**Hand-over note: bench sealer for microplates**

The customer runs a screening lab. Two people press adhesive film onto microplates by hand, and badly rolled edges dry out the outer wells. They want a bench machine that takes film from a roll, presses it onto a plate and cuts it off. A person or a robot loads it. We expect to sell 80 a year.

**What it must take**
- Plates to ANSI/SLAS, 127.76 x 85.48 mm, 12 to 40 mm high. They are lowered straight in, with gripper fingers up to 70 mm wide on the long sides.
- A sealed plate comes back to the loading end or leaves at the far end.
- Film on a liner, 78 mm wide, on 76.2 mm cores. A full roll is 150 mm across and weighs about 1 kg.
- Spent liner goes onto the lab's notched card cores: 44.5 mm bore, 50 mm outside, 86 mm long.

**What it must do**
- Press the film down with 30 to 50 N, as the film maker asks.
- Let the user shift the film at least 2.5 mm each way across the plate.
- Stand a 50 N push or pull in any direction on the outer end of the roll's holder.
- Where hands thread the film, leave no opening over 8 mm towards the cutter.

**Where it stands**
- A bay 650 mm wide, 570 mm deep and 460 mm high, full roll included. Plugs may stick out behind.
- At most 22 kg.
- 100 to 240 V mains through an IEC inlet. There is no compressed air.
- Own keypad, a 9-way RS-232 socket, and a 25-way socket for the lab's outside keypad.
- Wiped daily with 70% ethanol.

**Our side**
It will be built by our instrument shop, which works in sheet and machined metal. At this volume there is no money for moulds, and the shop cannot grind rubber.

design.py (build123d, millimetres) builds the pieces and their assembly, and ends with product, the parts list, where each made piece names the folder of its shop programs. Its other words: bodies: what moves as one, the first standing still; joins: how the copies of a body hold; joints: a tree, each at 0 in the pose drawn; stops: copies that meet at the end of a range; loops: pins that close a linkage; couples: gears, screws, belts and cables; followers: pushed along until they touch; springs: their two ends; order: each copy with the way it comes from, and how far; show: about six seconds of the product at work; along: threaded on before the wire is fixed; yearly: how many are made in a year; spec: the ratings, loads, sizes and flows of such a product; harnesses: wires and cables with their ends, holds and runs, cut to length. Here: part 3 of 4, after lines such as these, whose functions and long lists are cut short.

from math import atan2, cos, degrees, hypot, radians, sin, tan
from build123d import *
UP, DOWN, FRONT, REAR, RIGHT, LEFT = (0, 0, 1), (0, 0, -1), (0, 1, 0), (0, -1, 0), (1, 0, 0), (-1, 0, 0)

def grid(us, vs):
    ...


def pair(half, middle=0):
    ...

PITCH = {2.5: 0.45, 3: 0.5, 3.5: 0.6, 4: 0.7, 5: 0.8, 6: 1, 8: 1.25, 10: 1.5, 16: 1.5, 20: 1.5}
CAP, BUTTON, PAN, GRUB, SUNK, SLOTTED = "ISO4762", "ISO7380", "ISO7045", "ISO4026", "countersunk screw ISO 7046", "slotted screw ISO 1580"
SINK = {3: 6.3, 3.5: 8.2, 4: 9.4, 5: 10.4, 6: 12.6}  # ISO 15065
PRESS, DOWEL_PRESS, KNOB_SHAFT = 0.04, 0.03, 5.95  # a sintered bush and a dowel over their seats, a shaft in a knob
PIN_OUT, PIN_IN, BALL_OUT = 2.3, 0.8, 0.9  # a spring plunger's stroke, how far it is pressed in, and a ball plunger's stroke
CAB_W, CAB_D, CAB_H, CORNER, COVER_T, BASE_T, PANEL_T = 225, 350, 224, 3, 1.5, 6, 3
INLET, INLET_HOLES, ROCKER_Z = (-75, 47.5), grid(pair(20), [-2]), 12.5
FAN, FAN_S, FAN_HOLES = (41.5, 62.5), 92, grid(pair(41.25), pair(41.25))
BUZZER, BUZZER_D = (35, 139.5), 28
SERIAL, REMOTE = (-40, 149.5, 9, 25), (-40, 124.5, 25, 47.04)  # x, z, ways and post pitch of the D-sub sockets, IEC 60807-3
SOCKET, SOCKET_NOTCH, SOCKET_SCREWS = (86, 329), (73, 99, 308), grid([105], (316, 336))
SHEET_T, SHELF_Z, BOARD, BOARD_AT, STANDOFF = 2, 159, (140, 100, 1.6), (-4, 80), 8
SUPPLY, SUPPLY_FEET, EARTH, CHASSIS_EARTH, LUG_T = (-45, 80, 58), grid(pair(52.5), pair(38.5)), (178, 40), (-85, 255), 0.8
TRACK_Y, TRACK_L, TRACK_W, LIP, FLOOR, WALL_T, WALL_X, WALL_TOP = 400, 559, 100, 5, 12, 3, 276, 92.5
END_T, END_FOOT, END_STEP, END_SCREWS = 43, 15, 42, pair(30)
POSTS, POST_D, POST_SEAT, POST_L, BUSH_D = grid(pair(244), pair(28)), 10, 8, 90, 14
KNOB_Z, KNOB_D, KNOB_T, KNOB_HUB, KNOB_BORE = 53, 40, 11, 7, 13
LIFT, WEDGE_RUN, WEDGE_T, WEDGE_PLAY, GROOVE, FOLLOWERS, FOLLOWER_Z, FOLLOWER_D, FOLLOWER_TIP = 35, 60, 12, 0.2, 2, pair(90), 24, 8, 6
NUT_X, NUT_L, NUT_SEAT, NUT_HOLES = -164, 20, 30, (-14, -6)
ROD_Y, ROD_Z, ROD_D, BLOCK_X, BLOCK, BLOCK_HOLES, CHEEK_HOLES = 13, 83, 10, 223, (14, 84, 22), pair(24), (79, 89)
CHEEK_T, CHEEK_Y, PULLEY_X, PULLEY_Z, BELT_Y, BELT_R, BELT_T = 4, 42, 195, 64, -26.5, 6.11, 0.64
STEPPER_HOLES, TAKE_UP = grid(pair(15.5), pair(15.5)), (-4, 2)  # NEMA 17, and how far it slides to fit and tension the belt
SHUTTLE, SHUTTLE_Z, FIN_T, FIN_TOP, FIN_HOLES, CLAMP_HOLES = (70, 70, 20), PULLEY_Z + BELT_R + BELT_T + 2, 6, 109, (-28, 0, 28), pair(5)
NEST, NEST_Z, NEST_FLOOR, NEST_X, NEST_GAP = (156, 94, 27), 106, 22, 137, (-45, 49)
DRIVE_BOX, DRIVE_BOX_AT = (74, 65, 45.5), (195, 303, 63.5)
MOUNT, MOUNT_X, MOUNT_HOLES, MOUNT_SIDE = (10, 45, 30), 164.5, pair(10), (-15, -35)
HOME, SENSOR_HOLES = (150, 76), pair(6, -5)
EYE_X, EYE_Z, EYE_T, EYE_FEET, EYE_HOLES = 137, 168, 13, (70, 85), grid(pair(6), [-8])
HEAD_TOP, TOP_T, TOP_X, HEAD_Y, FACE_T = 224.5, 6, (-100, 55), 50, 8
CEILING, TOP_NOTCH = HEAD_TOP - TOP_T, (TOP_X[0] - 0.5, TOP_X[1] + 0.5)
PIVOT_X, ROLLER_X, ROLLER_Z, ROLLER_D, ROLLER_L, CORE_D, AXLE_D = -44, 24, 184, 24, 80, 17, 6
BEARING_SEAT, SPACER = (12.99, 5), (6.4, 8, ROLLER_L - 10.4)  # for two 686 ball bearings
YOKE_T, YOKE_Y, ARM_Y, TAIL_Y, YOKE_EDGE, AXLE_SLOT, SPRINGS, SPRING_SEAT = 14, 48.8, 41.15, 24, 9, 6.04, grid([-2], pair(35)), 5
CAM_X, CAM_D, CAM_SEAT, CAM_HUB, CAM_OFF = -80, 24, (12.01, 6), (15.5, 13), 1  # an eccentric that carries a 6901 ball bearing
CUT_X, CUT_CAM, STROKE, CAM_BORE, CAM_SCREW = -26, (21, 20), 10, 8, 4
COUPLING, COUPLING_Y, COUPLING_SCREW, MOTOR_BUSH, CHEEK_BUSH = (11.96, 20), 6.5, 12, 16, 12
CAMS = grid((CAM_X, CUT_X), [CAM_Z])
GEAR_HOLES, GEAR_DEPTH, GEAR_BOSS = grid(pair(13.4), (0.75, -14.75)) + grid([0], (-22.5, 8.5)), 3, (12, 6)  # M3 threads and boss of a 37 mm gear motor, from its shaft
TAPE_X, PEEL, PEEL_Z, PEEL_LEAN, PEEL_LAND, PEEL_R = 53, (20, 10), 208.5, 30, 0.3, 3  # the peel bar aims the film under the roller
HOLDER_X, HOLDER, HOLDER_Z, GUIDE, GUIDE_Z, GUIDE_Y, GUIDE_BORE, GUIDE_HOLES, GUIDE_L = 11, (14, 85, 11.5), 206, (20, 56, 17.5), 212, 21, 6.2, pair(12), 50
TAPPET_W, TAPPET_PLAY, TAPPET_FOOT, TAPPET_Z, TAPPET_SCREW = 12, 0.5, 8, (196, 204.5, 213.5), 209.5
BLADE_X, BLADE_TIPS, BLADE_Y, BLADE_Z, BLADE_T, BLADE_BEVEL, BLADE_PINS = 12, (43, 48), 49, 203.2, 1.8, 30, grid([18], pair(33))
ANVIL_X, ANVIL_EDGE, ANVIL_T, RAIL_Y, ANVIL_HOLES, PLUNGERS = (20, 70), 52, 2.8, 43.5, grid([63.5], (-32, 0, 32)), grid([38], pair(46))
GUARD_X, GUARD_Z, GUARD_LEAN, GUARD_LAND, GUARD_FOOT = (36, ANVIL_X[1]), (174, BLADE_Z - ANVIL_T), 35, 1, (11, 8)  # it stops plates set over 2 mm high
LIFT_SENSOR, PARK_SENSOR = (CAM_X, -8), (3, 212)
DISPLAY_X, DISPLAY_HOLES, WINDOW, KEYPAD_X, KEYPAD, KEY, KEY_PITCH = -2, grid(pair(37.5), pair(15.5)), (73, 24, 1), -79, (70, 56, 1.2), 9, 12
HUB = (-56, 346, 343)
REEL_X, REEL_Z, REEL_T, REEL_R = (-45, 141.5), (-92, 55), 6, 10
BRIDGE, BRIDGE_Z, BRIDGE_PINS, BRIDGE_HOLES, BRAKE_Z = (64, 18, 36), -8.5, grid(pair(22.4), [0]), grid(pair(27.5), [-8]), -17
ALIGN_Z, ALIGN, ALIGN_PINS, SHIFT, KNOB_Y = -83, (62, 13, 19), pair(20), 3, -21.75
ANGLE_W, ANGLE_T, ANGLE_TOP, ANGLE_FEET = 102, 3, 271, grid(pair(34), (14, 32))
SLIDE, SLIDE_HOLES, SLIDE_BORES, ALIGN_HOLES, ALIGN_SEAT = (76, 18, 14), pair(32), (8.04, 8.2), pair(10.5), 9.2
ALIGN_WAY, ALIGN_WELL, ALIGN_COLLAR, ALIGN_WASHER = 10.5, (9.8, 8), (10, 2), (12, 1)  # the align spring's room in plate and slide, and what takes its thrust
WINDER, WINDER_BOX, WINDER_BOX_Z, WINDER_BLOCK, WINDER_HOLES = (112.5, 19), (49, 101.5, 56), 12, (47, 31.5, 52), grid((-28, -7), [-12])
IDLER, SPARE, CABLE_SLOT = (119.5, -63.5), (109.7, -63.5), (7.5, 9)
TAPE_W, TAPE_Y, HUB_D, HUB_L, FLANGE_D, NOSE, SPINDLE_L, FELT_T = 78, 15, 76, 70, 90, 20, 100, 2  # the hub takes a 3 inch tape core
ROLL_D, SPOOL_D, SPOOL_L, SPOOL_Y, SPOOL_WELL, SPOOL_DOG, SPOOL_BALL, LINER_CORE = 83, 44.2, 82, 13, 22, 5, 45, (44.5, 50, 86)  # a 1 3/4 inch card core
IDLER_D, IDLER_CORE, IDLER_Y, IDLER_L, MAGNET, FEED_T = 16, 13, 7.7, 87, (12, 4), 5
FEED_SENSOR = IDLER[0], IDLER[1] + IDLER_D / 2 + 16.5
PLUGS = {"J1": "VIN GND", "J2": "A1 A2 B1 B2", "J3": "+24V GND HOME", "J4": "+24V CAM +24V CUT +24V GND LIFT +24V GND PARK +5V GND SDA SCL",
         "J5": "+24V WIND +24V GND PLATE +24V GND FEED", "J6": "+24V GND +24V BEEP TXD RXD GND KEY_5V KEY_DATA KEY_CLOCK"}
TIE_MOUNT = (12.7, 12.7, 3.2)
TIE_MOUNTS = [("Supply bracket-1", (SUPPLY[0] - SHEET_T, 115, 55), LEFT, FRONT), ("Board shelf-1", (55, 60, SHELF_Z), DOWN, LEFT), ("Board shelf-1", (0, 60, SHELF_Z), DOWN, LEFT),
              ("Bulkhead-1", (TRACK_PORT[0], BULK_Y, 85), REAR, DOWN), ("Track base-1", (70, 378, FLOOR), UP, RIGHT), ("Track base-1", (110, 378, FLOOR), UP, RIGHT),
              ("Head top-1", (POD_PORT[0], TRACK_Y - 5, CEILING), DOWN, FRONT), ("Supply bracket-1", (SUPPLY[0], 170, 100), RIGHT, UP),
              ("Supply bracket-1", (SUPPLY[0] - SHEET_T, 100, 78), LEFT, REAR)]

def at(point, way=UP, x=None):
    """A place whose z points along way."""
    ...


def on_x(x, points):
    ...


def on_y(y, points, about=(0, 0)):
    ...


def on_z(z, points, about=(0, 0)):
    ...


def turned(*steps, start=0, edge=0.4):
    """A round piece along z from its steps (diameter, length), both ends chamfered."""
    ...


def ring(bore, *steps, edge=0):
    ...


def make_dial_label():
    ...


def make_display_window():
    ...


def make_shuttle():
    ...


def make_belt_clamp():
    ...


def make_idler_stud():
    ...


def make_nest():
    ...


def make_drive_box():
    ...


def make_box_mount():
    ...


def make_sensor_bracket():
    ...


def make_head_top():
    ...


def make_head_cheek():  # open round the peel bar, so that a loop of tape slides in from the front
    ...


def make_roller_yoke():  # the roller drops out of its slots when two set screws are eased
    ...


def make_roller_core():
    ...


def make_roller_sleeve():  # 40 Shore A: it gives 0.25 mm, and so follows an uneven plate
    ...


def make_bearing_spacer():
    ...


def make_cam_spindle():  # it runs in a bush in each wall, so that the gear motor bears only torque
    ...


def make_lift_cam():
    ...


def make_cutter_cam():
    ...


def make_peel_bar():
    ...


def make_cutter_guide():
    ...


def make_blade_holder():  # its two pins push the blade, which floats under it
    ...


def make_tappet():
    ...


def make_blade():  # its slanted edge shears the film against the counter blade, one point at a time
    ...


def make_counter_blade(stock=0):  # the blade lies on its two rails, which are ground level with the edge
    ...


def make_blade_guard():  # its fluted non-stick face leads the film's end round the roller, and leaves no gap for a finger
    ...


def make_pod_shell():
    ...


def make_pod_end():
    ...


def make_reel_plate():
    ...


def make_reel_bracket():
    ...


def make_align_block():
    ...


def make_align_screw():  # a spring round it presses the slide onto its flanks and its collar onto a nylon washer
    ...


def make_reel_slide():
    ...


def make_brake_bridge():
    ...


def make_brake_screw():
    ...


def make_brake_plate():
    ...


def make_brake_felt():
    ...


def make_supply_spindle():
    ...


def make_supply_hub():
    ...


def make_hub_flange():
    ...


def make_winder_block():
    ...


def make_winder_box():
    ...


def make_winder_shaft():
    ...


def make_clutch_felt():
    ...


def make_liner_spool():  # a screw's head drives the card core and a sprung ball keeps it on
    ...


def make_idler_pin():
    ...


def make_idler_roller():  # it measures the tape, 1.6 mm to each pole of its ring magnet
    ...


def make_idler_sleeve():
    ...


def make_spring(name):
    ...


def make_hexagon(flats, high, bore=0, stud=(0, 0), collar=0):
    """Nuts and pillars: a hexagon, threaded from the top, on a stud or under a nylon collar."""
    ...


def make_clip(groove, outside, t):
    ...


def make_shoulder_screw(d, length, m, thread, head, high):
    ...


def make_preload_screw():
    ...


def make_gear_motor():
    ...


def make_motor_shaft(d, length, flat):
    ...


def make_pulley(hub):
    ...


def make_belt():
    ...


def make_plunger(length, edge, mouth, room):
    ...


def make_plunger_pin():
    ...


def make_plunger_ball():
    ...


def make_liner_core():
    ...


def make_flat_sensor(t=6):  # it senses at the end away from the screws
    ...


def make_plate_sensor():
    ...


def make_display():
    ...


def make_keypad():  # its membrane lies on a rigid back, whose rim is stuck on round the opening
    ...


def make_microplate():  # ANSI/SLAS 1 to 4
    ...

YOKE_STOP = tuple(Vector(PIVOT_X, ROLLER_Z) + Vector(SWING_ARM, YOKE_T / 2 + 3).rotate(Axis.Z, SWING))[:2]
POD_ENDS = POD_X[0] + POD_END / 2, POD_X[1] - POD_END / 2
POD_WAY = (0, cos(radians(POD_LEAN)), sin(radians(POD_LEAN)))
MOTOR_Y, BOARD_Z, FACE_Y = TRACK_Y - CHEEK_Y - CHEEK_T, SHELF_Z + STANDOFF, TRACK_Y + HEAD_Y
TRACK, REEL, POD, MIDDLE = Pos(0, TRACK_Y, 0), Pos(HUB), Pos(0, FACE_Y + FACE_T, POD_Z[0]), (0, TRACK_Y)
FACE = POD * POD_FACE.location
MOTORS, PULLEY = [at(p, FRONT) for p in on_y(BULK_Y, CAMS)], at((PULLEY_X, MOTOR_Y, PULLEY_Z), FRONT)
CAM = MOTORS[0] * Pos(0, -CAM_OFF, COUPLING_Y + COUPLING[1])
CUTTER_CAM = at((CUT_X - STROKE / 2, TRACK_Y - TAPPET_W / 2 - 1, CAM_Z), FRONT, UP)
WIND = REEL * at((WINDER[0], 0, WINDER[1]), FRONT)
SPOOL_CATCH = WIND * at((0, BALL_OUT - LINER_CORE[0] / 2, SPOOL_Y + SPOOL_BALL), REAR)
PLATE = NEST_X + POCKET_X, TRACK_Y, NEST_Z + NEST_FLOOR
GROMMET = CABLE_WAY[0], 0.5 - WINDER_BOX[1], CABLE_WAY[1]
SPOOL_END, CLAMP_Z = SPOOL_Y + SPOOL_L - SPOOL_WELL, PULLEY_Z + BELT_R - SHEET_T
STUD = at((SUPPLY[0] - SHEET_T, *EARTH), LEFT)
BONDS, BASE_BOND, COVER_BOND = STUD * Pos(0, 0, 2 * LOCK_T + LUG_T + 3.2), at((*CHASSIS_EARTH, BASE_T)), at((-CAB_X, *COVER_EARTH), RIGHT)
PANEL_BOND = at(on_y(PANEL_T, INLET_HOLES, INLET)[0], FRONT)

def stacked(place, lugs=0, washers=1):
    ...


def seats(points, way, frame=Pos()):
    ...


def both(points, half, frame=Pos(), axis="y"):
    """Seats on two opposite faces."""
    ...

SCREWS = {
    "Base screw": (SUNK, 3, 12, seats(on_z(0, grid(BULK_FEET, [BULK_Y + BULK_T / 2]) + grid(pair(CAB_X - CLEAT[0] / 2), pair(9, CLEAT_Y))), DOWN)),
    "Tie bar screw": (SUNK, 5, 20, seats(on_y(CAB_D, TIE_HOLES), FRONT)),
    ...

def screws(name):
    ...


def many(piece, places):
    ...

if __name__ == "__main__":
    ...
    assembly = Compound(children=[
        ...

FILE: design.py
        at((-PULLEY_X, MOTOR_Y + CHEEK_T, PULLEY_Z), FRONT) * make_idler_stud(),  # Idler stud-1
        at((-PULLEY_X, TRACK_Y + BELT_Y - 4.5, PULLEY_Z), FRONT) * make_pulley(0),  # Idler pulley-1
        at((-PULLEY_X, TRACK_Y + BELT_Y + 4.62, PULLEY_Z), FRONT) * make_clip(4, 9, 0.7),  # Pulley clip-1
        Pos(0, TRACK_Y + BELT_Y, PULLEY_Z) * make_belt(),  # Belt-1
        Pos(MOUNT_X, MOTOR_Y, PULLEY_Z) * make_box_mount(),  # Box mount-1
        at(DRIVE_BOX_AT, FRONT) * make_drive_box(),  # Drive box-1
        at((HOME[0], MOTOR_Y + CHEEK_T, HOME[1]), FRONT, UP) * make_flat_sensor(),  # Home sensor-1
        Pos(NEST_X, TRACK_Y, SHUTTLE_Z) * make_shuttle(),  # Shuttle-1
        *many(ring(ROD_D + 0.04, (BUSH_D + PRESS, 16)), [s * Rot(180, 0, 0) for s in both(grid(pair(ROD_Y), [ROD_Z]), SHUTTLE[0] / 2, Pos(NEST_X, TRACK_Y, 0), "x")]),  # Shuttle bush
        *many(make_belt_clamp(), [Pos(NEST_X, TRACK_Y + BELT_Y, z) for z in (SHUTTLE_Z - SHEET_T, CLAMP_Z)]),  # Belt clamp
        Pos(NEST_X, TRACK_Y, NEST_Z) * make_nest(),  # Nest-1
        Pos(PLATE) * make_microplate(),  # Microplate-1
        Pos(EYE_X, CAB_D, EYE_Z) * make_sensor_bracket(),  # Sensor bracket-1
        Pos(EYE_X, CAB_D - WALL_T, EYE_Z) * make_plate_sensor(),  # Plate sensor-1
        Pos(0, TRACK_Y, HEAD_TOP) * make_head_top(),  # Head top-1
        Pos(0, FACE_Y, 0) * make_head_cheek(),  # Head cheek-1
        *many(turned((6, 14)), both([YOKE_STOP], HEAD_Y - 6, TRACK)),  # Yoke stop
        at((PIVOT_X, CAB_D - 4, ROLLER_Z), FRONT) * turned((AXLE_D - 0.02, 108)),  # Pivot shaft-1
        Pos(PIVOT_X, TRACK_Y, ROLLER_Z) * make_roller_yoke(),  # Roller yoke-1
        *many(ring(AXLE_D + 0.04, (12, 1), (8 + PRESS, 7)), [s * Rot(180, 0, 0) for s in both([(PIVOT_X, ROLLER_Z)], YOKE_Y + 1, TRACK)]),  # Pivot bush
        at((ROLLER_X, TRACK_Y - 48, ROLLER_Z), FRONT) * turned((AXLE_D - 0.02, 96)),  # Roller axle-1
        at((ROLLER_X, TRACK_Y - ROLLER_L / 2, ROLLER_Z), FRONT) * make_roller_core(),  # Roller core-1
        at((ROLLER_X, TRACK_Y - ROLLER_L / 2, ROLLER_Z), FRONT) * make_roller_sleeve(),  # Roller sleeve-1
        *many(ring(AXLE_D, (8.2, 5)), both([(ROLLER_X, ROLLER_Z)], ROLLER_L / 2 - 5, TRACK)),  # Bearing inner ring
        *many(ring(8.4, (13, 5)), both([(ROLLER_X, ROLLER_Z)], ROLLER_L / 2 - 5, TRACK)),  # Bearing outer ring
        at((ROLLER_X, TRACK_Y - SPACER[2] / 2, ROLLER_Z), FRONT) * make_bearing_spacer(),  # Bearing spacer-1
        *many(ring(AXLE_D + 0.1, (8, 1)), both([(ROLLER_X, ROLLER_Z)], ROLLER_L / 2, TRACK)),  # Roller shim
        *many(make_spring("Roller spring"), seats(on_z(CEILING, SPRINGS), DOWN, TRACK)),  # Roller spring
        *many(make_preload_screw(), seats(on_z(HEAD_TOP, SPRINGS), UP, TRACK)),  # Preload screw
        *many(make_gear_motor(), MOTORS),  # Cam motor
        *many(make_motor_shaft(6, 21, 12), MOTORS),  # Cam shaft
        *many(ring(12.02, (MOTOR_BUSH + PRESS, 16)), MOTORS),  # Bulkhead bush
        *many(ring(CAM_BORE + 0.02, (CHEEK_BUSH + PRESS, FACE_T)), seats(on_y(FACE_Y, CAMS), FRONT)),  # Cheek bush
        *many(Pos(0, 0, COUPLING_Y) * make_cam_spindle(), MOTORS),  # Cam spindle
        CAM * make_lift_cam(),  # Lift cam-1
        CAM * ring(12, (15.8, CAM_SEAT[1])),  # Cam bearing inner ring-1
        CAM * ring(16, (CAM_D, CAM_SEAT[1])),  # Cam bearing outer ring-1
        CUTTER_CAM * make_cutter_cam(),  # Cutter cam-1
        TRACK * at((*LIFT_SENSOR, CEILING), DOWN, REAR) * make_flat_sensor(),  # Lift sensor-1
        at((PARK_SENSOR[0], CAB_D, PARK_SENSOR[1]), FRONT) * make_flat_sensor(),  # Park sensor-1
        Pos(TAPE_X, TRACK_Y, PEEL_Z) * make_peel_bar(),  # Peel bar-1
        Pos(GUARD_X[0], TRACK_Y, GUARD_Z[0]) * make_blade_guard(),  # Blade guard-1
        Pos(ANVIL_EDGE, TRACK_Y, BLADE_Z) * make_counter_blade(),  # Counter blade-1

        *many(make_plunger(18, 0.5, (2.5, 0.75), (3.2, 12.6)), seats(on_z(BLADE_Z + BLADE_T + PIN_OUT - PIN_IN, PLUNGERS), DOWN, TRACK)),  # Blade plunger
        *many(make_plunger_pin(), seats(on_z(BLADE_Z + BLADE_T + PIN_OUT, PLUNGERS), DOWN, TRACK)),  # Blade plunger pin
        Pos(HOLDER_X - GUIDE[0] / 2, TRACK_Y, CEILING) * make_cutter_guide(),  # Cutter guide-1
        Pos(HOLDER_X, TRACK_Y, HOLDER_Z) * make_blade_holder(),  # Blade holder-1
        *many(turned((4, 14)), seats(on_z(BLADE_Z - 0.2, BLADE_PINS), UP, TRACK)),  # Blade pin
        Pos(BLADE_X, TRACK_Y, BLADE_Z) * make_blade(),  # Blade-1
        *many(make_shoulder_screw(6, GUIDE_L, 5, 9.5, 10, 4.5), seats(on_x(HOLDER_X, grid(pair(GUIDE_Y), [GUIDE_Z])), LEFT, TRACK)),  # Cutter pin
        *many(make_spring("Return spring"), seats(on_x(HOLDER_X - GUIDE_L, grid(pair(GUIDE_Y), [GUIDE_Z])), RIGHT, TRACK)),  # Return spring
        Pos(HOLDER_X, TRACK_Y, TAPPET_SCREW) * make_tappet(),  # Tappet-1
        POD * make_pod_shell(),  # Pod shell-1
        *many(make_pod_end(), [POD * Pos(x, 0, 0) for x in POD_ENDS]),  # Pod end
        FACE * Pos(-DISPLAY_X, 0, -COVER_T) * make_display(),  # Display-1
        FACE * Pos(-DISPLAY_X, 0, 0) * make_display_window(),  # Display window-1
        FACE * Pos(-KEYPAD_X, 0, -COVER_T) * make_keypad(),  # Keypad-1
        Pos(*HUB[:2], HEAD_TOP) * make_reel_bracket(),  # Reel bracket-1
        REEL * Pos(0, -SHIFT - ANGLE_T, ALIGN_Z) * make_align_block(),  # Align block-1
        REEL * at((0, KNOB_Y, ALIGN_Z), FRONT) * make_align_screw(),  # Align screw-1
        REEL * at((0, -SHIFT - ANGLE_T, ALIGN_Z), REAR) * ring(6.4, ALIGN_WASHER),  # Align washer-1
        REEL * at((0, -SHIFT, ALIGN_Z), FRONT) * make_spring("Align spring"),  # Align spring-1
        REEL * at((0, REEL_T + SLIDE[1] + SHIFT, ALIGN_Z), FRONT) * make_hexagon(10, 5.2, 6, collar=1.8),  # Align nut-1
        *many(turned((8, 50)), seats(on_y(-SHIFT - ANGLE_T - ALIGN[1], grid(ALIGN_PINS, [ALIGN_Z])), FRONT, REEL)),  # Reel pin
        REEL * make_reel_plate(),  # Reel plate-1
        REEL * Pos(0, REEL_T, ALIGN_Z) * make_reel_slide(),  # Reel slide-1
        REEL * make_brake_bridge(),  # Brake bridge-1
        REEL * at((0, -BRIDGE[1], 1.5), REAR) * make_dial_label(),  # Dial label-1
        *many(turned((6, 28)), seats(on_y(-BRIDGE[1], BRIDGE_PINS), FRONT, REEL)),  # Brake pin
        REEL * at((0, KNOB_Y, BRAKE_Z), FRONT) * make_brake_screw(),  # Brake screw-1
        REEL * at((0, REEL_T + 1, BRAKE_Z), REAR) * make_spring("Brake spring"),  # Brake spring-1
        REEL * at((0, REEL_T + 1, 0), FRONT) * make_brake_plate(),  # Brake plate-1
        REEL * at((0, REEL_T + 4, 0), FRONT) * make_brake_felt(),  # Brake felt-1
        REEL * at((0, REEL_T, 0), FRONT) * make_supply_spindle(),  # Supply spindle-1
        REEL * at((0, TAPE_Y - 3, 0), FRONT) * make_supply_hub(),  # Supply hub-1
        REEL * at((0, REEL_T + SPINDLE_L, 0), FRONT) * ring(5.3, (15, 1.2)),  # Hub washer-1
        REEL * at((0, TAPE_Y, 0), FRONT) * ring(76.2, (ROLL_D, TAPE_W)),  # Tape roll-1
        REEL * at((0, TAPE_Y + TAPE_W, 0), FRONT) * make_hub_flange(),  # Hub flange-1
        REEL * Pos(WINDER[0], 0, WINDER[1]) * make_winder_block(),  # Winder block-1
        WIND * Pos(0, 0, -16) * ring(12.02, (MOTOR_BUSH + PRESS, 16)),  # Winder bush-1
        WIND * Pos(0, 0, -WINDER_BLOCK[1]) * make_gear_motor(),  # Winder motor-1
        WIND * Pos(0, 0, -WINDER_BLOCK[1]) * make_motor_shaft(6, 21, 12),  # Winder motor shaft-1
        REEL * at((WINDER[0], -WINDER_BOX[1] / 2, WINDER_BOX_Z + WINDER_BOX[2] / 2), DOWN) * make_winder_box(),  # Winder box-1
        REEL * at(GROMMET, FRONT) * Pos(0, 0, -2) * ring(4.2, (9, 1.5), (6, 1), (9, 1.5)),  # Grommet-1
        WIND * make_winder_shaft(),  # Winder shaft-1
        WIND * Pos(0, 0, SPOOL_Y - FELT_T) * make_clutch_felt(),  # Clutch felt-1
        WIND * Pos(0, 0, SPOOL_Y) * make_liner_spool(),  # Liner spool-1
        SPOOL_CATCH * Pos(0, 0, BALL_OUT / 2) * make_plunger(12, 0.4, (2.92, 0.18), (3.1, 7.2)),  # Spool plunger-1
        SPOOL_CATCH * make_plunger_ball(),  # Spool plunger ball-1
        WIND * Pos(0, 0, SPOOL_Y) * make_liner_core(),  # Liner core-1
        WIND * Pos(0, 0, SPOOL_END) * ring(10.5, (20, 2)),  # Clutch washer-1
        WIND * Pos(0, 0, SPOOL_END + 2) * make_spring("Clutch spring"),  # Clutch spring-1
        WIND * Pos(0, 0, SPOOL_END + 18) * ring(8.4, (16, 1.6)),  # Spring washer-1
        WIND * Pos(0, 0, SPOOL_END + 19.6) * make_hexagon(13, 6.8, 8, collar=2.4),  # Clutch nut-1
        REEL * at((IDLER[0], 0, IDLER[1]), FRONT) * make_idler_pin(),  # Idler pin-1
        REEL * at((IDLER[0], 0, IDLER[1]), REAR) * make_hexagon(10, 5.2, 6, collar=1.8),  # Idler nut-1
        REEL * at((IDLER[0], IDLER_Y, IDLER[1]), FRONT) * make_idler_roller(),  # Idler roller-1
        REEL * at((IDLER[0], IDLER_Y, IDLER[1]), FRONT) * ring(MAGNET[0], (IDLER_D, MAGNET[1])),  # Encoder ring-1
        REEL * at((IDLER[0], TAPE_Y - 1, IDLER[1]), FRONT) * make_idler_sleeve(),  # Idler sleeve-1
        REEL * at((IDLER[0], IDLER_Y + IDLER_L + 0.22, IDLER[1]), FRONT) * make_clip(6, 12, 0.7),  # Idler clip-1
        REEL * at((FEED_SENSOR[0], REEL_T, FEED_SENSOR[1]), FRONT, DOWN) * make_flat_sensor(FEED_T),  # Feed sensor-1
        *screws("Base screw"),  # Base screw
        *screws("Tie bar screw"),  # Tie bar screw
        *screws("Panel screw"),  # Panel screw
        *screws("Shelf screw"),  # Shelf screw
        *screws("Rating screw"),  # Rating screw
        *screws("Inlet screw"),  # Inlet screw
        *screws("Fan screw"),  # Fan screw
        *screws("Bracket screw"),  # Bracket screw
        *screws("Supply screw"),  # Supply screw
        *screws("Earth screw"),  # Earth screw
        *screws("Board screw"),  # Board screw
        *screws("Socket block screw"),  # Socket block screw
        *screws("Cover screw"),  # Cover screw
        *screws("Cover top screw"),  # Cover top screw
        *screws("Cup screw"),  # Cup screw
        *screws("End block screw"),  # End block screw
        *screws("Rear wall screw"),  # Rear wall screw
        *screws("Front wall screw"),  # Front wall screw
        *screws("Joint screw"),  # Joint screw
        *screws("Sensor bracket screw"),  # Sensor bracket screw
        *screws("Plate sensor screw"),  # Plate sensor screw
        *screws("Wedge nut screw"),  # Wedge nut screw
        *screws("Knob screw"),  # Knob screw
        *screws("Deck screw"),  # Deck screw
        *screws("Strip screw"),  # Strip screw
        *screws("Post screw"),  # Post screw
        *screws("Stop screw"),  # Stop screw
        *screws("Apron screw"),  # Apron screw
        *screws("Rod screw"),  # Rod screw
        *screws("Cheek screw"),  # Cheek screw
        *screws("Stepper screw"),  # Stepper screw
        *screws("Pulley screw"),  # Pulley screw
        *screws("Stud screw"),  # Stud screw
        *screws("Mount screw"),  # Mount screw
        *screws("Drive box screw"),  # Drive box screw
        *screws("Home sensor screw"),  # Home sensor screw
        *screws("Clamp screw"),  # Clamp screw
        *screws("Nest screw"),  # Nest screw
        *screws("Cam motor screw"),  # Cam motor screw
        *screws("Coupling screw"),  # Coupling screw
        *screws("Cam screw"),  # Cam screw
        *screws("Park sensor screw"),  # Park sensor screw
        *screws("Lift sensor screw"),  # Lift sensor screw
        *screws("Axle screw"),  # Axle screw
        *screws("Head screw"),  # Head screw
        *screws("Guide screw"),  # Guide screw
        *screws("Tappet screw"),  # Tappet screw
        *screws("Counter blade screw"),  # Counter blade screw
        *screws("Peel screw"),  # Peel screw
        *screws("Guard screw"),  # Guard screw
        *screws("Pod end screw"),  # Pod end screw
        *screws("Pod screw"),  # Pod screw
        *screws("Pod unit screw"),  # Pod unit screw
        *screws("Reel bracket screw"),  # Reel bracket screw
        *screws("Align block screw"),  # Align block screw
        *screws("Feed sensor screw"),  # Feed sensor screw
        *screws("Slide screw"),  # Slide screw
        *screws("Bridge screw"),  # Bridge screw
        *screws("Spindle screw"),  # Spindle screw
        *screws("Hub screw"),  # Hub screw
        *screws("Winder motor screw"),  # Winder motor screw
        *screws("Winder shaft screw"),  # Winder shaft screw
        *screws("Spool screw"),  # Spool screw
        *screws("Winder box screw"),  # Winder box screw
    ])

ALU, SHEET, INOX, INOX_SHEET, POM = "aluminium 6061-T6", "aluminium 5052-H32", "stainless steel 303", "stainless steel 304", "acetal (POM)"
BLACK, WHITE, BRIGHT, STEEL, DARK = "#1e1e22 anodised aluminium", "#ecebe2 paint", "aluminium", "stainless steel", "black plastic"
MADE = {
    (ALU, BLACK): "Cabinet base, Rear panel, Bulkhead, Socket block, Track base, Rear wall, Front wall, Knob end block, End block, Deck, Rod block, Rear cheek, "
                  "Front cheek, Sensor bracket, Head top, Head cheek, Roller yoke, Pod end, Reel plate",
    (ALU, "black PTFE paint"): "Blade guard",
    (ALU, BRIGHT): "Tie bar, Cover cleat, Deck strip, End stop, Shuttle, Box mount, Roller core, Bearing spacer, Blade holder, Align block, Brake bridge, Winder block",
    (SHEET, WHITE): "Cover, Drive box, Winder box",
    (SHEET, "black paint"): "Apron, Pod shell",
    (SHEET, "#33241f anodised aluminium"): "Rating plate",
    (SHEET, BRIGHT): "Board shelf, Supply bracket",
    (INOX, STEEL): "Cup washer, Height screw, Deck post, Follower pin, Idler stud, Cam spindle, Lift cam, Cutter cam, Peel bar, Align screw, Brake screw, Supply spindle, Winder shaft, Idler pin",
    (INOX_SHEET, STEEL): "Belt clamp, Reel bracket, Brake plate",
    (POM, DARK): "Wedge bar, Nest, Cutter guide, Tappet, Supply hub, Hub flange, Liner spool",
    (POM, "white plastic"): "Idler roller",
    ("brass C360", "brass"): "Wedge nut, Reel slide",
    ("silicone", "white rubber"): "Idler sleeve",
    ("stainless steel 420", STEEL): "Blade, Counter blade",
    ("spring steel", "steel"): "Roller spring, Return spring, Brake spring, Clutch spring, Align spring",
    ("rubber PU", "#b5502d rubber"): "Roller sleeve",
    ("felt", "grey felt"): "Brake felt, Clutch felt",
    ("PET", "#f2e21a plastic"): "Warning label",
    ("PET", "#4fc96f plastic"): "Display window",  # clear, so it is drawn in the display's colour
    ("PET", DARK): "Dial label",
    ("FR4", "green plastic"): "Controller board",
}


def thread(male, d, start, end, pitch=None):
    """A thread between two points, or two heights on the z axis."""
    start, end = [p if isinstance(p, tuple) else (0, 0, p) for p in (start, end)]
    return {"male": male, "d": d, "pitch": pitch or PITCH[d], "from": start, "to": end}


def tapped(points, z, depth, d=3):
    return [thread(False, d, (x, y, z), (x, y, z - depth)) for x, y in points]


def unit(name, material, finish, grams=None, *threads, **more):
    return {"bought": name, "material": material, "finish": finish, **({"grams": grams} if grams else {}), **({"threads": threads} if threads else {}), **more}


def standard(name):
    return {"bought": name, "finish": STEEL}


STEPPER, GEARED = "hybrid stepper, NEMA 17 flange, 1.2 A, 0.5 N m, with lead boot", "spur gear motor 24 V 6 W, 35 rpm, 0.7 N m, offset shaft"
MAINS = "IEC C14 inlet with two-pole switch and fuse T2A, 250 V, rocker 25 N mm on springs of 1.5 N/mm, free length 7.5"
FAN_NAME, BUZZER_NAME = "axial fan 92 x 92 x 25, 24 V 3 W", "panel piezo buzzer 24 V, 28 mm, with ring nut"
PIN_PLUNGER, BALL_PLUNGER = "spring plunger M5 x 18, pin, slot, steel, 5 to 18 N", "ball plunger M5 x 12, slot, steel, 6 to 12 N"
KEYPAD_NAME, GEAR_THREADS = "membrane keypad 4 x 5, self-adhesive, with I2C interface on its back, 5 V", tapped([(x, -z) for x, z in GEAR_HOLES], 0, GEAR_DEPTH)
PIECES = {name: {"folder": name.lower().replace(" ", "_"), "material": material, "finish": finish} for (material, finish), names in MADE.items() for name in names.split(", ")}
for name, planned in {"Height screw": thread(True, 10, END_T + 8, END_T + 92), "Wedge nut": thread(False, 10, (0, 0, KNOB_Z - NUT_SEAT), (NUT_L, 0, KNOB_Z - NUT_SEAT)),
                      "Align screw": thread(True, 6, 21, 57.75), "Reel slide": thread(False, 6, (0, ALIGN_WELL[1], 0), (0, SLIDE[1], 0)),
                      "Brake screw": thread(True, 8, 0, 13.75), "Brake bridge": thread(False, 8, (0, -BRIDGE[1], BRAKE_Z), (0, -9, BRAKE_Z)),
                      "Supply hub": thread(True, NOSE, HUB_L + 6, TAPE_W + 16), "Hub flange": thread(False, NOSE, 0, 15),
                      "Winder shaft": thread(True, 8, 86, 103), "Idler pin": thread(True, 6, -8, 3)}.items():
    PIECES[name]["threads"] = [planned]
for name, (kind, d, length, _) in SCREWS.items():
    PIECES[name] = standard(f"{kind} M{d}x{length}") if kind in (CAP, BUTTON, PAN, GRUB) else \
        unit(f"{kind} M{d}x{length}", INOX_SHEET, STEEL, None, thread(True, d, (d - SINK[d]) / 2 if kind == SUNK else 0, -length))
PIECES |= {
    **{name: standard(size) for name, size in {
        "Standoff": "STANDOFF M3x8", "Earth stud": "STUD M4x16", "Cover stud": "STUD M4x10", "Earth nut": "ISO4032 M4", "Pillar nut": "ISO4032 M4",
        "Shelf nut": "ISO4032 M3", "Panel earth nut": "ISO4032 M3", "Height clip": "DIN6799 9", "Pulley clip": "DIN6799 4", "Idler clip": "DIN6799 6", "Follower clip": "DIN6799 6",
        "Brake pin": "ISO2338 6x28", "Yoke stop": "ISO2338 6x14", "Blade pin": "ISO2338 4x14", "Reel pin": "ISO2338 8x50",
        "Bearing inner ring": "BEARING 686", "Bearing outer ring": "BEARING 686", "Cam bearing inner ring": "BEARING 6901", "Cam bearing outer ring": "BEARING 6901",
        "Clutch washer": "ISO7089 M10", "Spring washer": "ISO7089 M8", "Clutch nut": "ISO7040 M8", "Idler nut": "ISO7040 M6", "Align nut": "ISO7040 M6"}.items()},
    **{name: unit(size, INOX_SHEET, STEEL) for name, size in {"Shelf washer": "large washer ISO 7093 M3", "Hub washer": "large washer ISO 7093 M5", "Roller shim": "shim ring 6 x 8 x 1"}.items()},
    **{name: unit(f"hardened ground shaft {size}, hard chromed", "hardened steel", "chrome") for name, size in {
        "Guide rod": "10 h6 x 460", "Pivot shaft": "6 h6 x 108", "Roller axle": "6 h6 x 96"}.items()},
    **{name: unit(size, "sintered bronze", "bronze") for name, size in {
        "Post bush": "sintered bush 10 x 14 x 30", "Shuttle bush": "sintered bush 10 x 14 x 16", "Winder bush": "sintered bush 12 x 16 x 16",
        "Bulkhead bush": "sintered bush 12 x 16 x 16", "Cheek bush": "sintered bush 8 x 12 x 8", "Thrust bush": "flanged bush 12 x 14 x 26", "Pivot bush": "flanged bush 6 x 8 x 8"}.items()},
    **{name: unit(f"toothed lock washer DIN 6798 A M{d}", INOX_SHEET, STEEL) for name, d in (("Earth washer", 4), ("Panel earth washer", 3))},
    "Earth tab": unit("angled earth tab 6.3 with M4 eye", "brass", "tin"),
    "Fan nut": unit("hexagon nut ISO 4032 M3.5", INOX_SHEET, STEEL, None, thread(False, 3.5, 0, 2.8)),
    "Bracket nut": unit("self-clinching nut M3.5", "steel", "zinc steel", None, thread(False, 3.5, 0, 2.9)),
    "Long pillar": unit("hexagon standoff M4 x 60, male and female", "brass", "nickel", None, thread(True, 4, 0, -6), thread(False, 4, 60, 48)),
    "Short pillar": unit("hexagon standoff M4 x 40, male and female", "brass", "nickel", None, thread(True, 4, 0, -8), thread(False, 4, 40, 28)),
    "Jack post": unit("D-sub jack post 4-40 on M3", "brass", "nickel", None, thread(True, 3, 0, -5)),
    "Cutter pin": unit("shoulder screw ISO 7379 6 x 50, M5", "hardened steel", "ground steel", None, thread(True, 5, 0, -9.5)),
    "Blade plunger": unit(PIN_PLUNGER, "mild steel", "blackened steel", 1.72, thread(True, 5, -18, 0)), "Blade plunger pin": unit(PIN_PLUNGER, "hardened steel", "hardened steel", 0.174),
    "Spool plunger": unit(BALL_PLUNGER, "mild steel", "blackened steel", 1.4, thread(True, 5, -12, 0)), "Spool plunger ball": unit(BALL_PLUNGER, "hardened steel", "hardened steel", 0.11),
    "Preload screw": unit("dog point set screw M10", INOX_SHEET, "blackened steel", None, thread(True, 10, 0, -TOP_T)),
    "Knob": unit("fluted control knob 40, bore 6", "bakelite", DARK, 20, thread(False, 3, (3, 0, KNOB_HUB / 2), (9, 0, KNOB_HUB / 2))),
    "Align washer": unit("plastic washer M6, 6.4 x 12 x 1, thin, nylon", "PA6", "white plastic", 0.09),
    "Tie mount": unit("adhesive cable tie mount 12.7 x 12.7", "PA6", "white plastic", 0.3),
    "Grommet": unit("rubber grommet for a 6 mm hole, bore 4.2", "rubber", "black rubber", 0.2),
    "Cable bush": unit("nylon snap bush for a 14 mm hole in 8 mm plate, bore 11", "PA6", DARK, 1),
    "Power supply": unit("enclosed power supply 100-240 V to 24 V 108 W, 129 x 97 x 30", "aluminium", BRIGHT, 340, *tapped(SUPPLY_FEET, 4, 4)),
    "Inlet": unit(MAINS, "PA6", DARK, 30), "Rocker": unit(MAINS, "PC", DARK, 1.5),
    "Rocker spring": unit(MAINS, "spring steel", "steel", 0.03), "Rocker plunger": unit(MAINS, "PBT-GF30 V0", "white plastic", 0.03), "Contact blade": unit(MAINS, "brass C260", "silver", 0.13),
    "Fan frame": unit(FAN_NAME, "PBT-GF30", DARK, 55), "Fan rotor": unit(FAN_NAME, "PBT-GF30", DARK, 40),
    "Fan guard": unit("plastic fan guard 92", "ABS", "#2a2a2c plastic", 12),
    "Buzzer": unit(BUZZER_NAME, "PA6", DARK, 20, thread(True, BUZZER_D, -PANEL_T, 11, 1.5)), "Buzzer ring": unit(BUZZER_NAME, "PA6", DARK, 3, thread(False, BUZZER_D, 0, 9, 1.5)),
    "Serial socket": unit("D-sub 9-way socket, solder cups", "steel", "nickel", 6), "Keypad socket": unit("D-sub 25-way socket, solder cups", "steel", "nickel", 12),
    "Round socket": unit("M12 8-way panel connector, fixed by M16 x 1.5", "PA6", DARK, 8, thread(True, 16, -10, 0), thread(True, 12, 1.5, 7.5, 1)),
    "Round plug": unit("M12 8-way cable connector with coupling ring", "PA6", DARK, 10, thread(False, 12, 0, 5.5, 1)),
    "Stepper": unit(STEPPER, "steel", "black paint", 365, *tapped(STEPPER_HOLES, 0, 4.5)), "Stepper shaft": unit(STEPPER, INOX, "ground steel", 4),
    "Drive pulley": unit("timing pulley GT2, 20 teeth, 6 mm belt, bore 5", "aluminium", BRIGHT, 6, thread(False, 3, (0, -2.5, 3.5), (0, -8, 3.5))),
    "Idler pulley": unit("idler pulley GT2 with ball bearings, 20 teeth, bore 5", "aluminium", BRIGHT, 5),
    "Belt": unit("timing belt GT2, 6 wide, endless, 820 long", "rubber", "black rubber", 7, flexible=True),
    "Cam motor": unit(GEARED, "steel", "zinc steel", 185, *GEAR_THREADS), "Cam shaft": unit(GEARED, "steel", "steel", 7),
    "Winder motor": unit(GEARED, "steel", "zinc steel", 185, *GEAR_THREADS), "Winder motor shaft": unit(GEARED, "steel", "steel", 7),
    "Encoder ring": unit("plastic-bonded ring magnet 16 x 12 x 4, 32 poles", "PA6", DARK, 1.2),
    "Feed sensor": unit("flat Hall sensor with solder tags, 24 V NPN", "PBT", DARK, 5),
    **{name: unit("flat inductive sensor for all metals, 24 V NPN, 2.5 mm", "PBT", "#d9a520 plastic", 6) for name in ("Home sensor", "Lift sensor", "Park sensor")},
    "Plate sensor": unit("diffuse optical sensor 24 V NPN, 50 mm", "PBT", DARK, 10),
    "Display": unit("LCD module 16 x 2 with I2C interface, 5 V", "FR4", "#4fc96f plastic", 35, *tapped(DISPLAY_HOLES, 0, 6, 2.5)),
    "Keypad": unit(KEYPAD_NAME, "PET", "light grey plastic", 30),
    "Microplate": unit("96-well microplate, ANSI/SLAS", "PP", "white plastic", 55, prop=True),
    "Liner core": unit("notched card core 44.5 x 50 x 86", "card", "#b9946a plastic", 25, prop=True),  # the liner is taped to it and thrown away with it
    "Tape roll": unit("part-used roll of sealing tape, 78 wide on a 3 inch core", "card", "#d8cfae plastic", 110, prop=True),
}
COUNTS = {name: len(entry[3]) for name, entry in SCREWS.items()} | {name: count for count, names in {
    2: "Tie bar, Cover cleat, Cup washer, Bracket nut, Earth nut, End stop, Rod block, Guide rod, Follower pin, Belt clamp, Pivot bush, Bearing inner ring, Bearing outer ring, "
       "Roller shim, Roller spring, Preload screw, Cutter pin, Return spring, Pod end, Reel pin, Brake pin, Panel earth washer, Follower clip, Yoke stop, "
       "Cam motor, Cam shaft, Bulkhead bush, Cheek bush, Cam spindle, Blade plunger, Blade plunger pin, Blade pin, Rocker spring, Rocker plunger, Contact blade",
    3: "Cable bush, Knob", 4: "Shelf washer, Shelf nut, Fan nut, Jack post, Post bush, Deck post, Shuttle bush", 6: "Standoff", 8: "Earth washer", 9: "Tie mount"}.items() for name in names.split(", ")}


def copies(names):
    """Copies by name; a piece's name stands for all of its copies."""
    return [copy for name in names.split(", ") for copy in ([name] if name[0] == "@" or name[-1].isdigit() else [f"{name}-{k + 1}" for k in range(COUNTS.get(name, 1))])]


def put(names, way=None, travel=40):
    return [{"put": copies(names), **({"from": way, "travel": travel} if way else {})}]


def in_turn(names, way, travel):
    return [step for copy in copies(names) for step in put(copy, way, travel)]


def fasten(*names):
    """A step for the screws of each name that go in from one side."""
    steps = {}
    for name in names:
        for k, seat in enumerate(SCREWS[name][3]):
            steps.setdefault((name, tuple(round(v, 5) for v in Plane(seat).z_dir)), []).append(f"{name}-{k + 1}")
    return [{"put": these, "from": way, "travel": SCREWS[name][2] + 8} for (name, way), these in steps.items()]


def group(name, steps, way, travel):
    return [{"group": name, "steps": steps}, *put("@" + name, way, travel)]


def joint(name, kind, on, moves, point, axis, span=None, **more):
    return {"name": name, "type": kind, "on": on, "moves": moves, "at": point, "axis": axis, **({"range": span} if span else {}), **more}


def on_reel(x, y, z):
    return HUB[0] + x, HUB[1] + y, HUB[2] + z


def join(how, names, other):
    return [[copy, other, how] for copy in copies(names)]


TURNS, BELT_FEED = 360 * WEDGE_RUN / PITCH[10], 40 / 360
THREAD_LOCK = {"Cutter pin": "Blade holder", "Pulley screw": "Drive pulley", "Cam screw-1": "Lift cam", "Cam screw-2": "Cutter cam", "Coupling screw-1": "Cam spindle-1",
               "Coupling screw-2": "Cam spindle-2", "Winder shaft screw": "Winder shaft", "Hub screw, Spindle screw": "Supply spindle", "Stud screw": "Idler stud",
               "Preload screw, Blade plunger": "Head top", "Clamp screw": "Shuttle"}
ORDER = [
    *put("Track base"), *put("Tie mount-5, Tie mount-6", UP),
    *group("knob end", put("Knob end block") + put("Post bush-1, Post bush-2", UP) + put("Thrust bush", LEFT), UP, 30),
    *group("far end", put("End block") + put("Post bush-3, Post bush-4", UP), UP, 30), *fasten("End block screw"),
    *put("Rear wall", REAR), *fasten("Rear wall screw"),
    *group("cabinet", put("Cabinet base") + put("Bulkhead, Cover cleat", UP) + fasten("Base screw") + put("Tie bar", REAR) + fasten("Tie bar screw")
           + put("Socket block, Tie mount-4", REAR) + fasten("Socket block screw") + put("Round socket", UP), REAR, 30), *fasten("Joint screw"),
    *put("Sensor bracket", REAR), *fasten("Sensor bracket screw"), *put("Plate sensor", REAR), *fasten("Plate sensor screw"),
    *group("wedge", put("Wedge bar") + put("Wedge nut", UP) + fasten("Wedge nut screw"), UP, 100),
    *put("Height screw", LEFT, 150), *put("Height clip", REAR, 20), *put("Knob-1", LEFT, 20),
    *group("deck", put("Shuttle") + put("Shuttle bush-1, Shuttle bush-2", LEFT) + put("Shuttle bush-3, Shuttle bush-4", RIGHT) + put("Guide rod", LEFT, 420)
           + put("Rod block-1", LEFT) + put("Rod block-2", RIGHT) + fasten("Rod screw")
           + group("drive", put("Rear cheek") + put("Stepper, Stepper shaft, Box mount", REAR) + put("Home sensor, Idler stud", FRONT)
                   + fasten("Mount screw", "Home sensor screw", "Stud screw") + put("Drive pulley, Idler pulley", FRONT) + fasten("Pulley screw")
                   + put("Pulley clip", LEFT, 15) + [{"put": ["Belt-1"], "in_place": "wound"}] + fasten("Stepper screw"), REAR, 60)  # the endless belt is looped over its pulleys
           + put("Front cheek", FRONT) + fasten("Cheek screw") + put("Belt clamp-1", FRONT, 20) + put("Belt clamp-2", FRONT, 20) + fasten("Clamp screw")
           + put("Deck", UP) + fasten("Deck screw") + put("Deck post", DOWN, 100) + fasten("Post screw") + put("Deck strip", REAR) + put("End stop, Nest", UP)
           + fasten("Strip screw", "Stop screw", "Nest screw") + put("Drive box", REAR, 60) + fasten("Drive box screw"), UP, 220),
    *put("Follower pin", FRONT, 100), *put("Follower clip", LEFT, 20), *put("Bulkhead bush, Yoke stop-1", FRONT),
    *put("Cable bush-1, Cable bush-2, Cam motor, Cam shaft", REAR, 30), *put("Park sensor, Peel bar, Pivot shaft", FRONT), *fasten("Cam motor screw", "Park sensor screw", "Peel screw"),
    *group("cutter drive", put("Cam spindle-2") + put("Cutter cam", FRONT, 80) + put("Cam screw-2", LEFT, 20), FRONT, 30),
    *group("lift drive", put("Lift cam") + put("Cam bearing inner ring, Cam bearing outer ring", REAR) + put("Cam spindle-1", REAR, 100) + put("Cam screw-1", UP, 15), FRONT, 30),
    *fasten("Coupling screw"),
    *group("yoke", put("Roller yoke") + put("Pivot bush-1", REAR) + put("Pivot bush-2", FRONT) + put("Roller spring", UP), FRONT, 120),
    *group("cheek", put("Head cheek") + put("Pod end, Cable bush-3, Cheek bush, Yoke stop-2", FRONT) + fasten("Pod end screw"), FRONT, 30),
    *group("cutter", put("Head top") + put("Cutter guide", DOWN) + fasten("Guide screw")
           + group("holder", put("Blade holder") + put("Blade pin", DOWN) + put("Tappet", LEFT) + fasten("Tappet screw"), DOWN, 30) + put("Return spring", DOWN, 20) + put("Cutter pin", LEFT, 70)
           + put("Lift sensor, Tie mount-7", DOWN) + fasten("Lift sensor screw") + put("Preload screw, Blade plunger, Blade plunger pin", UP, 30), UP, 40), *fasten("Head screw"),
    *group("roller", put("Roller core") + put("Roller sleeve", FRONT, 90) + put("Bearing inner ring-1, Bearing outer ring-1", REAR) + put("Bearing spacer", FRONT, 80)
           + put("Bearing inner ring-2, Bearing outer ring-2", FRONT) + put("Roller axle", FRONT, 110) + put("Roller shim-1", REAR) + put("Roller shim-2", FRONT), DOWN, 30), *fasten("Axle screw"),
    {"group": "knife", "steps": put("Blade guard") + put("Counter blade", UP) + fasten("Counter blade screw") + put("Blade", UP)},
    {"put": ["@knife"], "path": [(0, 0, -3), (80, 0, 0)]}, *fasten("Guard screw"),
    *group("panel", put("Rear panel") + put("Inlet, Rocker, Rocker spring, Rocker plunger, Contact blade, Fan guard, Serial socket, Keypad socket, Rating plate, Warning label", REAR) + put("Jack post", REAR)
           + put("Fan frame, Fan rotor, Buzzer", FRONT) + put("Buzzer ring", REAR) + fasten("Inlet screw", "Rating screw", "Fan screw")
           + [{"put": copies(nuts), "path": [(0, 6, 0), (x, 0, 0)]} for nuts, x in (("Fan nut-1, Fan nut-2", -20), ("Fan nut-3, Fan nut-4", 20))]
           + group("supply", put("Supply bracket") + put("Bracket nut", FRONT) + put("Power supply, Earth stud, Tie mount-8", RIGHT) + fasten("Supply screw") + put("Tie mount-1, Tie mount-9", LEFT, 15), FRONT, 30)
           + fasten("Bracket screw") + in_turn("Earth washer-1, Earth washer-2, Earth nut-1, Earth washer-3", LEFT, 20) + put("Panel earth washer-1", FRONT, 15)
           + group("shelf", put("Board shelf") + put("Standoff, Tie mount-2, Tie mount-3", DOWN) + put("Controller board, Long pillar", UP) + put("Pillar nut", DOWN, 10) + fasten("Board screw"), FRONT, 30)
           + put("Shelf washer", REAR) + fasten("Shelf screw") + put("Shelf nut", FRONT, 6), REAR, 210),
    *fasten("Panel screw"), *put("Earth washer-7", UP), *put("Short pillar", UP),
    *in_turn("Earth washer-4, Earth nut-2", LEFT, 20), *in_turn("Panel earth washer-2, Panel earth nut", FRONT, 15), *put("Earth washer-8", UP), *fasten("Earth screw"),
    *put("Front wall", FRONT), *fasten("Front wall screw"), *put("Apron", FRONT), *fasten("Apron screw"),  # the track is closed once its wires are tied
    *group("pod", put("Pod shell") + put("Display", tuple(-v for v in POD_WAY), 4) + put("Display window, Keypad", POD_WAY, 20) + fasten("Pod unit screw"), FRONT, 45), *fasten("Pod screw"),
    *group("cover", put("Cover") + put("Cover stud", LEFT) + in_turn("Earth washer-5, Earth tab, Earth washer-6, Earth nut-3", RIGHT, 20), UP, 230),
    *put("Cup washer", UP), *fasten("Cover screw", "Cover top screw", "Cup screw"),
    *put("Reel bracket", UP), *fasten("Reel bracket screw"),
    *group("reel", put("Reel plate") + put("Supply spindle, Reel slide, Idler pin", FRONT) + fasten("Spindle screw", "Slide screw") + put("Idler nut", REAR)
           + group("idler", put("Idler roller") + put("Encoder ring", REAR) + put("Idler sleeve", FRONT, 90), FRONT, 100) + put("Idler clip", LEFT, 20)
           + put("Feed sensor", FRONT) + fasten("Feed sensor screw")
           + group("bridge", put("Brake bridge") + put("Brake pin", FRONT) + put("Brake screw, Dial label", REAR) + put("Knob-3", REAR), REAR, 30) + fasten("Bridge screw")
           + put("Brake spring", FRONT) + put("Brake plate", FRONT, 110) + put("Brake felt", FRONT, 110) + put("Supply hub", FRONT, 110) + put("Hub washer", FRONT) + fasten("Hub screw")
           + group("winder", put("Winder block") + put("Winder bush", FRONT) + put("Winder motor, Winder motor shaft", REAR), REAR, 30) + fasten("Winder motor screw")
           + group("clutch", put("Winder shaft") + put("Clutch felt", FRONT, 100)  # a collet holds the shaft while the lock nut is set
                   + group("spool", put("Liner spool") + put("Spool plunger, Spool plunger ball", UP, 20) + fasten("Spool screw"), FRONT, 100)
                   + in_turn("Clutch washer, Clutch spring, Spring washer, Clutch nut", FRONT, 100), FRONT, 50) + fasten("Winder shaft screw")
           + put("Align spring", REAR), FRONT, 60),
    *group("collar", put("Align screw") + put("Align washer", FRONT, 50), REAR, 50), *group("align", put("Align block") + put("Reel pin", FRONT), REAR, 60), *fasten("Align block screw"),
    *put("Align nut", FRONT), *put("Knob-2", REAR, 20), *fasten("Knob screw"),
    *put("Round plug", UP, 15), *group("box", put("Winder box") + put("Grommet", DOWN, 20), UP, 70), *fasten("Winder box screw"),
    *put("Tape roll, Liner core", FRONT, 100), *put("Hub flange", FRONT, 20), *put("Microplate", UP, 20),
]


def end(copy, by, point, out, **more):
    return {"on": copies(copy)[0], "by": by, "at": tuple(point), "out": out, **more}


def plug(ref, **more):
    return {ref: {"board": "Controller board-1", "ref": ref, **more}}


def tie(k, radius=2.5):
    _, point, way, along = TIE_MOUNTS[k - 1]
    return {f"t{k}": {"tie": f"Tie mount-{k}", "at": tuple(Vector(point) + Vector(way) * (TIE_MOUNT[2] + radius)), "along": along}}


def wires(ref, first, to, size, colours, amps, pins=range(1, 9), start=None):
    """Wires from a plug's pins, counted from first, to the pins of an end."""
    return [[PLUGS[ref].split()[first + k - 1], f"{start}.{pin}" if start else f"{ref}.{first + k}", f"{to}.{pin}", f"{size} {colour}", amps]
            for k, (pin, colour) in enumerate(zip(pins, colours.split()))]


def terminal(k):
    """Screw terminals of the supply: L, N, earth, two minus and two plus."""
    return end("Power supply", "ferrule", (SUPPLY[0] + 12, SUPPLY[1] + 62.5, SUPPLY[2] - 41 + 9.5 * k), FRONT)


def pod_socket(copy, x):
    return end(copy, "JST XH 4", (FACE * Pos(-x, 0, -COVER_T - 12)).position, tuple(-v for v in POD_WAY), row=RIGHT, keyed="both carry the same bus")


def lug(copy, place, under, out, size=4):
    """A ring terminal in an earth joint, with so many lugs under it."""
    return end(copy, f"ring M{size}", stacked(place, under).position, out, row=tuple(Plane(place).z_dir))


def bond(name, first, second, *way, **holds):
    return {"name": name, "after": "Short pillar-1", "ends": {"a": first, "b": second}, "holds": holds, "runs": [["a", *way, "b"]], "wires": [["PE", "a.1", "b.1", MAINS_WIRE + " green-yellow"]]}


def motor_tags(k):
    return end(f"Cam motor-{k}", "solder", (MOTORS[k - 1] * Pos(0, 7, -59)).position, REAR, row=RIGHT, pitch=22)


MAINS_WIRE, PLUG_TOP = "0.75 mm2", (*SOCKET, CAB_H + 27.5)

HARNESSES = [
    {"name": "Mains", "after": "Earth washer-1",
     "ends": {**{name: end("Inlet", "spade 4.8", (INLET[0] + x, 30, INLET[1] + z), FRONT) for name, x, z in (("l", -7, 10), ("n", 7, 10), ("e", 0, -18.5))},
              "pe": lug("Earth stud", STUD, 0, REAR), "sl": terminal(0), "sn": terminal(1)},
     "holds": {**tie(1), "a": {"at": (-66, 80, 52), "along": FRONT}, "b": {"at": (-55, 138, 50), "along": FRONT}, "c": {"at": (-31, 182, 22), "along": REAR}},
     "runs": [["l", 44, "a"], ["n", 40, "a"], ["e", 49, "a"], ["a", 40, "t1", 25, "b"], ["b", 34, "pe"],
              {"via": ["b", 135, (-64, 170, 28), (-60, 200, 22), (-44, 210, 22), (-32, 200, 22), "c"], "cover": "sleeve"}, ["c", 37, "sl"], ["c", 36, "sn"]],
     "wires": [["L", "l.1", "sl.1", MAINS_WIRE + " brown", 1], ["N", "n.1", "sn.1", MAINS_WIRE + " blue", 1], ["PE", "e.1", "pe.1", MAINS_WIRE + " green-yellow"]]},
    bond("Supply earth", lug("Earth stud", BONDS, 0, FRONT), terminal(2), 100, (-50, 204, 40), (-40, 210, 40), (-33, 198, 38)),
    bond("Chassis earth", lug("Earth stud", BONDS, 1, (0, 0.6, 0.8)), lug("Cabinet base", BASE_BOND, 0, REAR), 100, (-62, 196, 60), (-80, 212, 40), (-85, 225, 14)),
    bond("Panel earth", lug("Earth stud", BONDS, 2, (0, -0.6, 0.8)), lug("Rear panel", PANEL_BOND, 0, UP, 3), 95, (-54, 145, 72), "t9", 135, (-90, 28, 80), **tie(9, 1.3)),
    bond("Cover earth", lug("Cabinet base", BASE_BOND, 1, FRONT), end("Earth tab", "spade 6.3", (stacked(COVER_BOND) * Pos(LUG_T / 2 - 7, 0, 2)).position, RIGHT), 130, (-66, 290, 14), (-62, 318, 28)),
    {"name": "Supply", "after": "Shelf screw-1", "ends": {**plug("J1"), "minus": terminal(4), "plus": terminal(5)}, "holds": {"a": {"at": (-37, 170, 82), "along": UP}, **tie(8)},
     "runs": [["minus", 45, "a"], ["plus", 36, "a"], {"via": ["a", 19, "t8", 150, (-28, 158, 170), (-21, 140, 205), "J1"], "cover": "twisted"}],
     "wires": wires("J1", 1, "plus", "AWG18", "red", 2.5) + wires("J1", 2, "minus", "AWG18", "black", 2.5)},
    {"name": "Panel", "after": "Shelf screw-1",
     "ends": {**plug("J6"), "fan": end("Fan frame", "lead", (FAN[0] + 30, PANEL_T + 25, FAN[1] + 42), FRONT), "buzzer": end("Buzzer", "lead", (BUZZER[0], PANEL_T + 16, BUZZER[1]), FRONT),
              "serial": end("Serial socket", "solder", (SERIAL[0], 7, SERIAL[1]), FRONT, row=RIGHT, pitch=2.77),
              "remote": end("Keypad socket", "solder", (REMOTE[0], 7, REMOTE[1]), FRONT, row=RIGHT, pitch=2.77)},
     "holds": {**tie(2), **tie(3), "a": {"at": (32, 60, 151), "along": LEFT}, "b": {"at": (-22, 54, 148), "along": LEFT}},
     "runs": [["J6", 110, (66, 58, 198), (84, 59, 186), (84, 60, 160), "t2", 24, "a"], ["a", 105, (22, 52, 125), (60, 50, 108), "fan"], ["a", 60, (20, 48, 142), "buzzer"],
              ["a", 34, "t3", 25, "b"], ["b", 55, "serial"], ["b", 60, "remote"]],
     "wires": wires("J6", 1, "fan", "AWG26", "red black", 0.13) + wires("J6", 3, "buzzer", "AWG26", "red grey", 0.02) + wires("J6", 5, "serial", "AWG26", "yellow green black", 0.01, (2, 3, 5))
     + wires("J6", 7, "remote", "AWG26", "black orange blue white", 0.05)},
    {"name": "Track", "after": "Short pillar-1",
     "ends": {**plug("J2"), **plug("J3"), "motor": end("Stepper", "lead", (PULLEY_X, MOTOR_Y - 38, PULLEY_Z - 24.5), FRONT, row=RIGHT),
              "home": end("Home sensor", "lead", (HOME[0], MOTOR_Y + CHEEK_T + 3, HOME[1] - 16), DOWN, row=RIGHT)},
     "holds": {"a": {"at": (25, 160, 196), "along": FRONT}, "bar": {"tie": "Tie bar-2", "at": (92.5, 250, 160), "along": FRONT}, **tie(4), **tie(5, 2.1), **tie(6, 2.1),
               "b": {"at": (130, 378, 18), "along": RIGHT}},
     "runs": [["J2", 55, "a"], ["J3", 50, "a"], ["a", 130, "bar", 150, (60, 320, 135), "t4", 130, (45, 326, 45), (45, 336, 28), (45, 356, 28), (50, 372, 21), "t5", 42, "t6", 21, "b"],
              {"via": ["b", 145, (185, 382, 18), (200, 372, 30), (195, 350, 38), "motor"], "cover": "twisted"}, ["b", 105, (165, 376, 18), (172, 366, 32), (153, 361, 42), "home"]],
     "wires": wires("J2", 1, "motor", "AWG24", "black green red blue", 1.2) + wires("J3", 1, "home", "AWG26", "brown blue black", 0.02)},
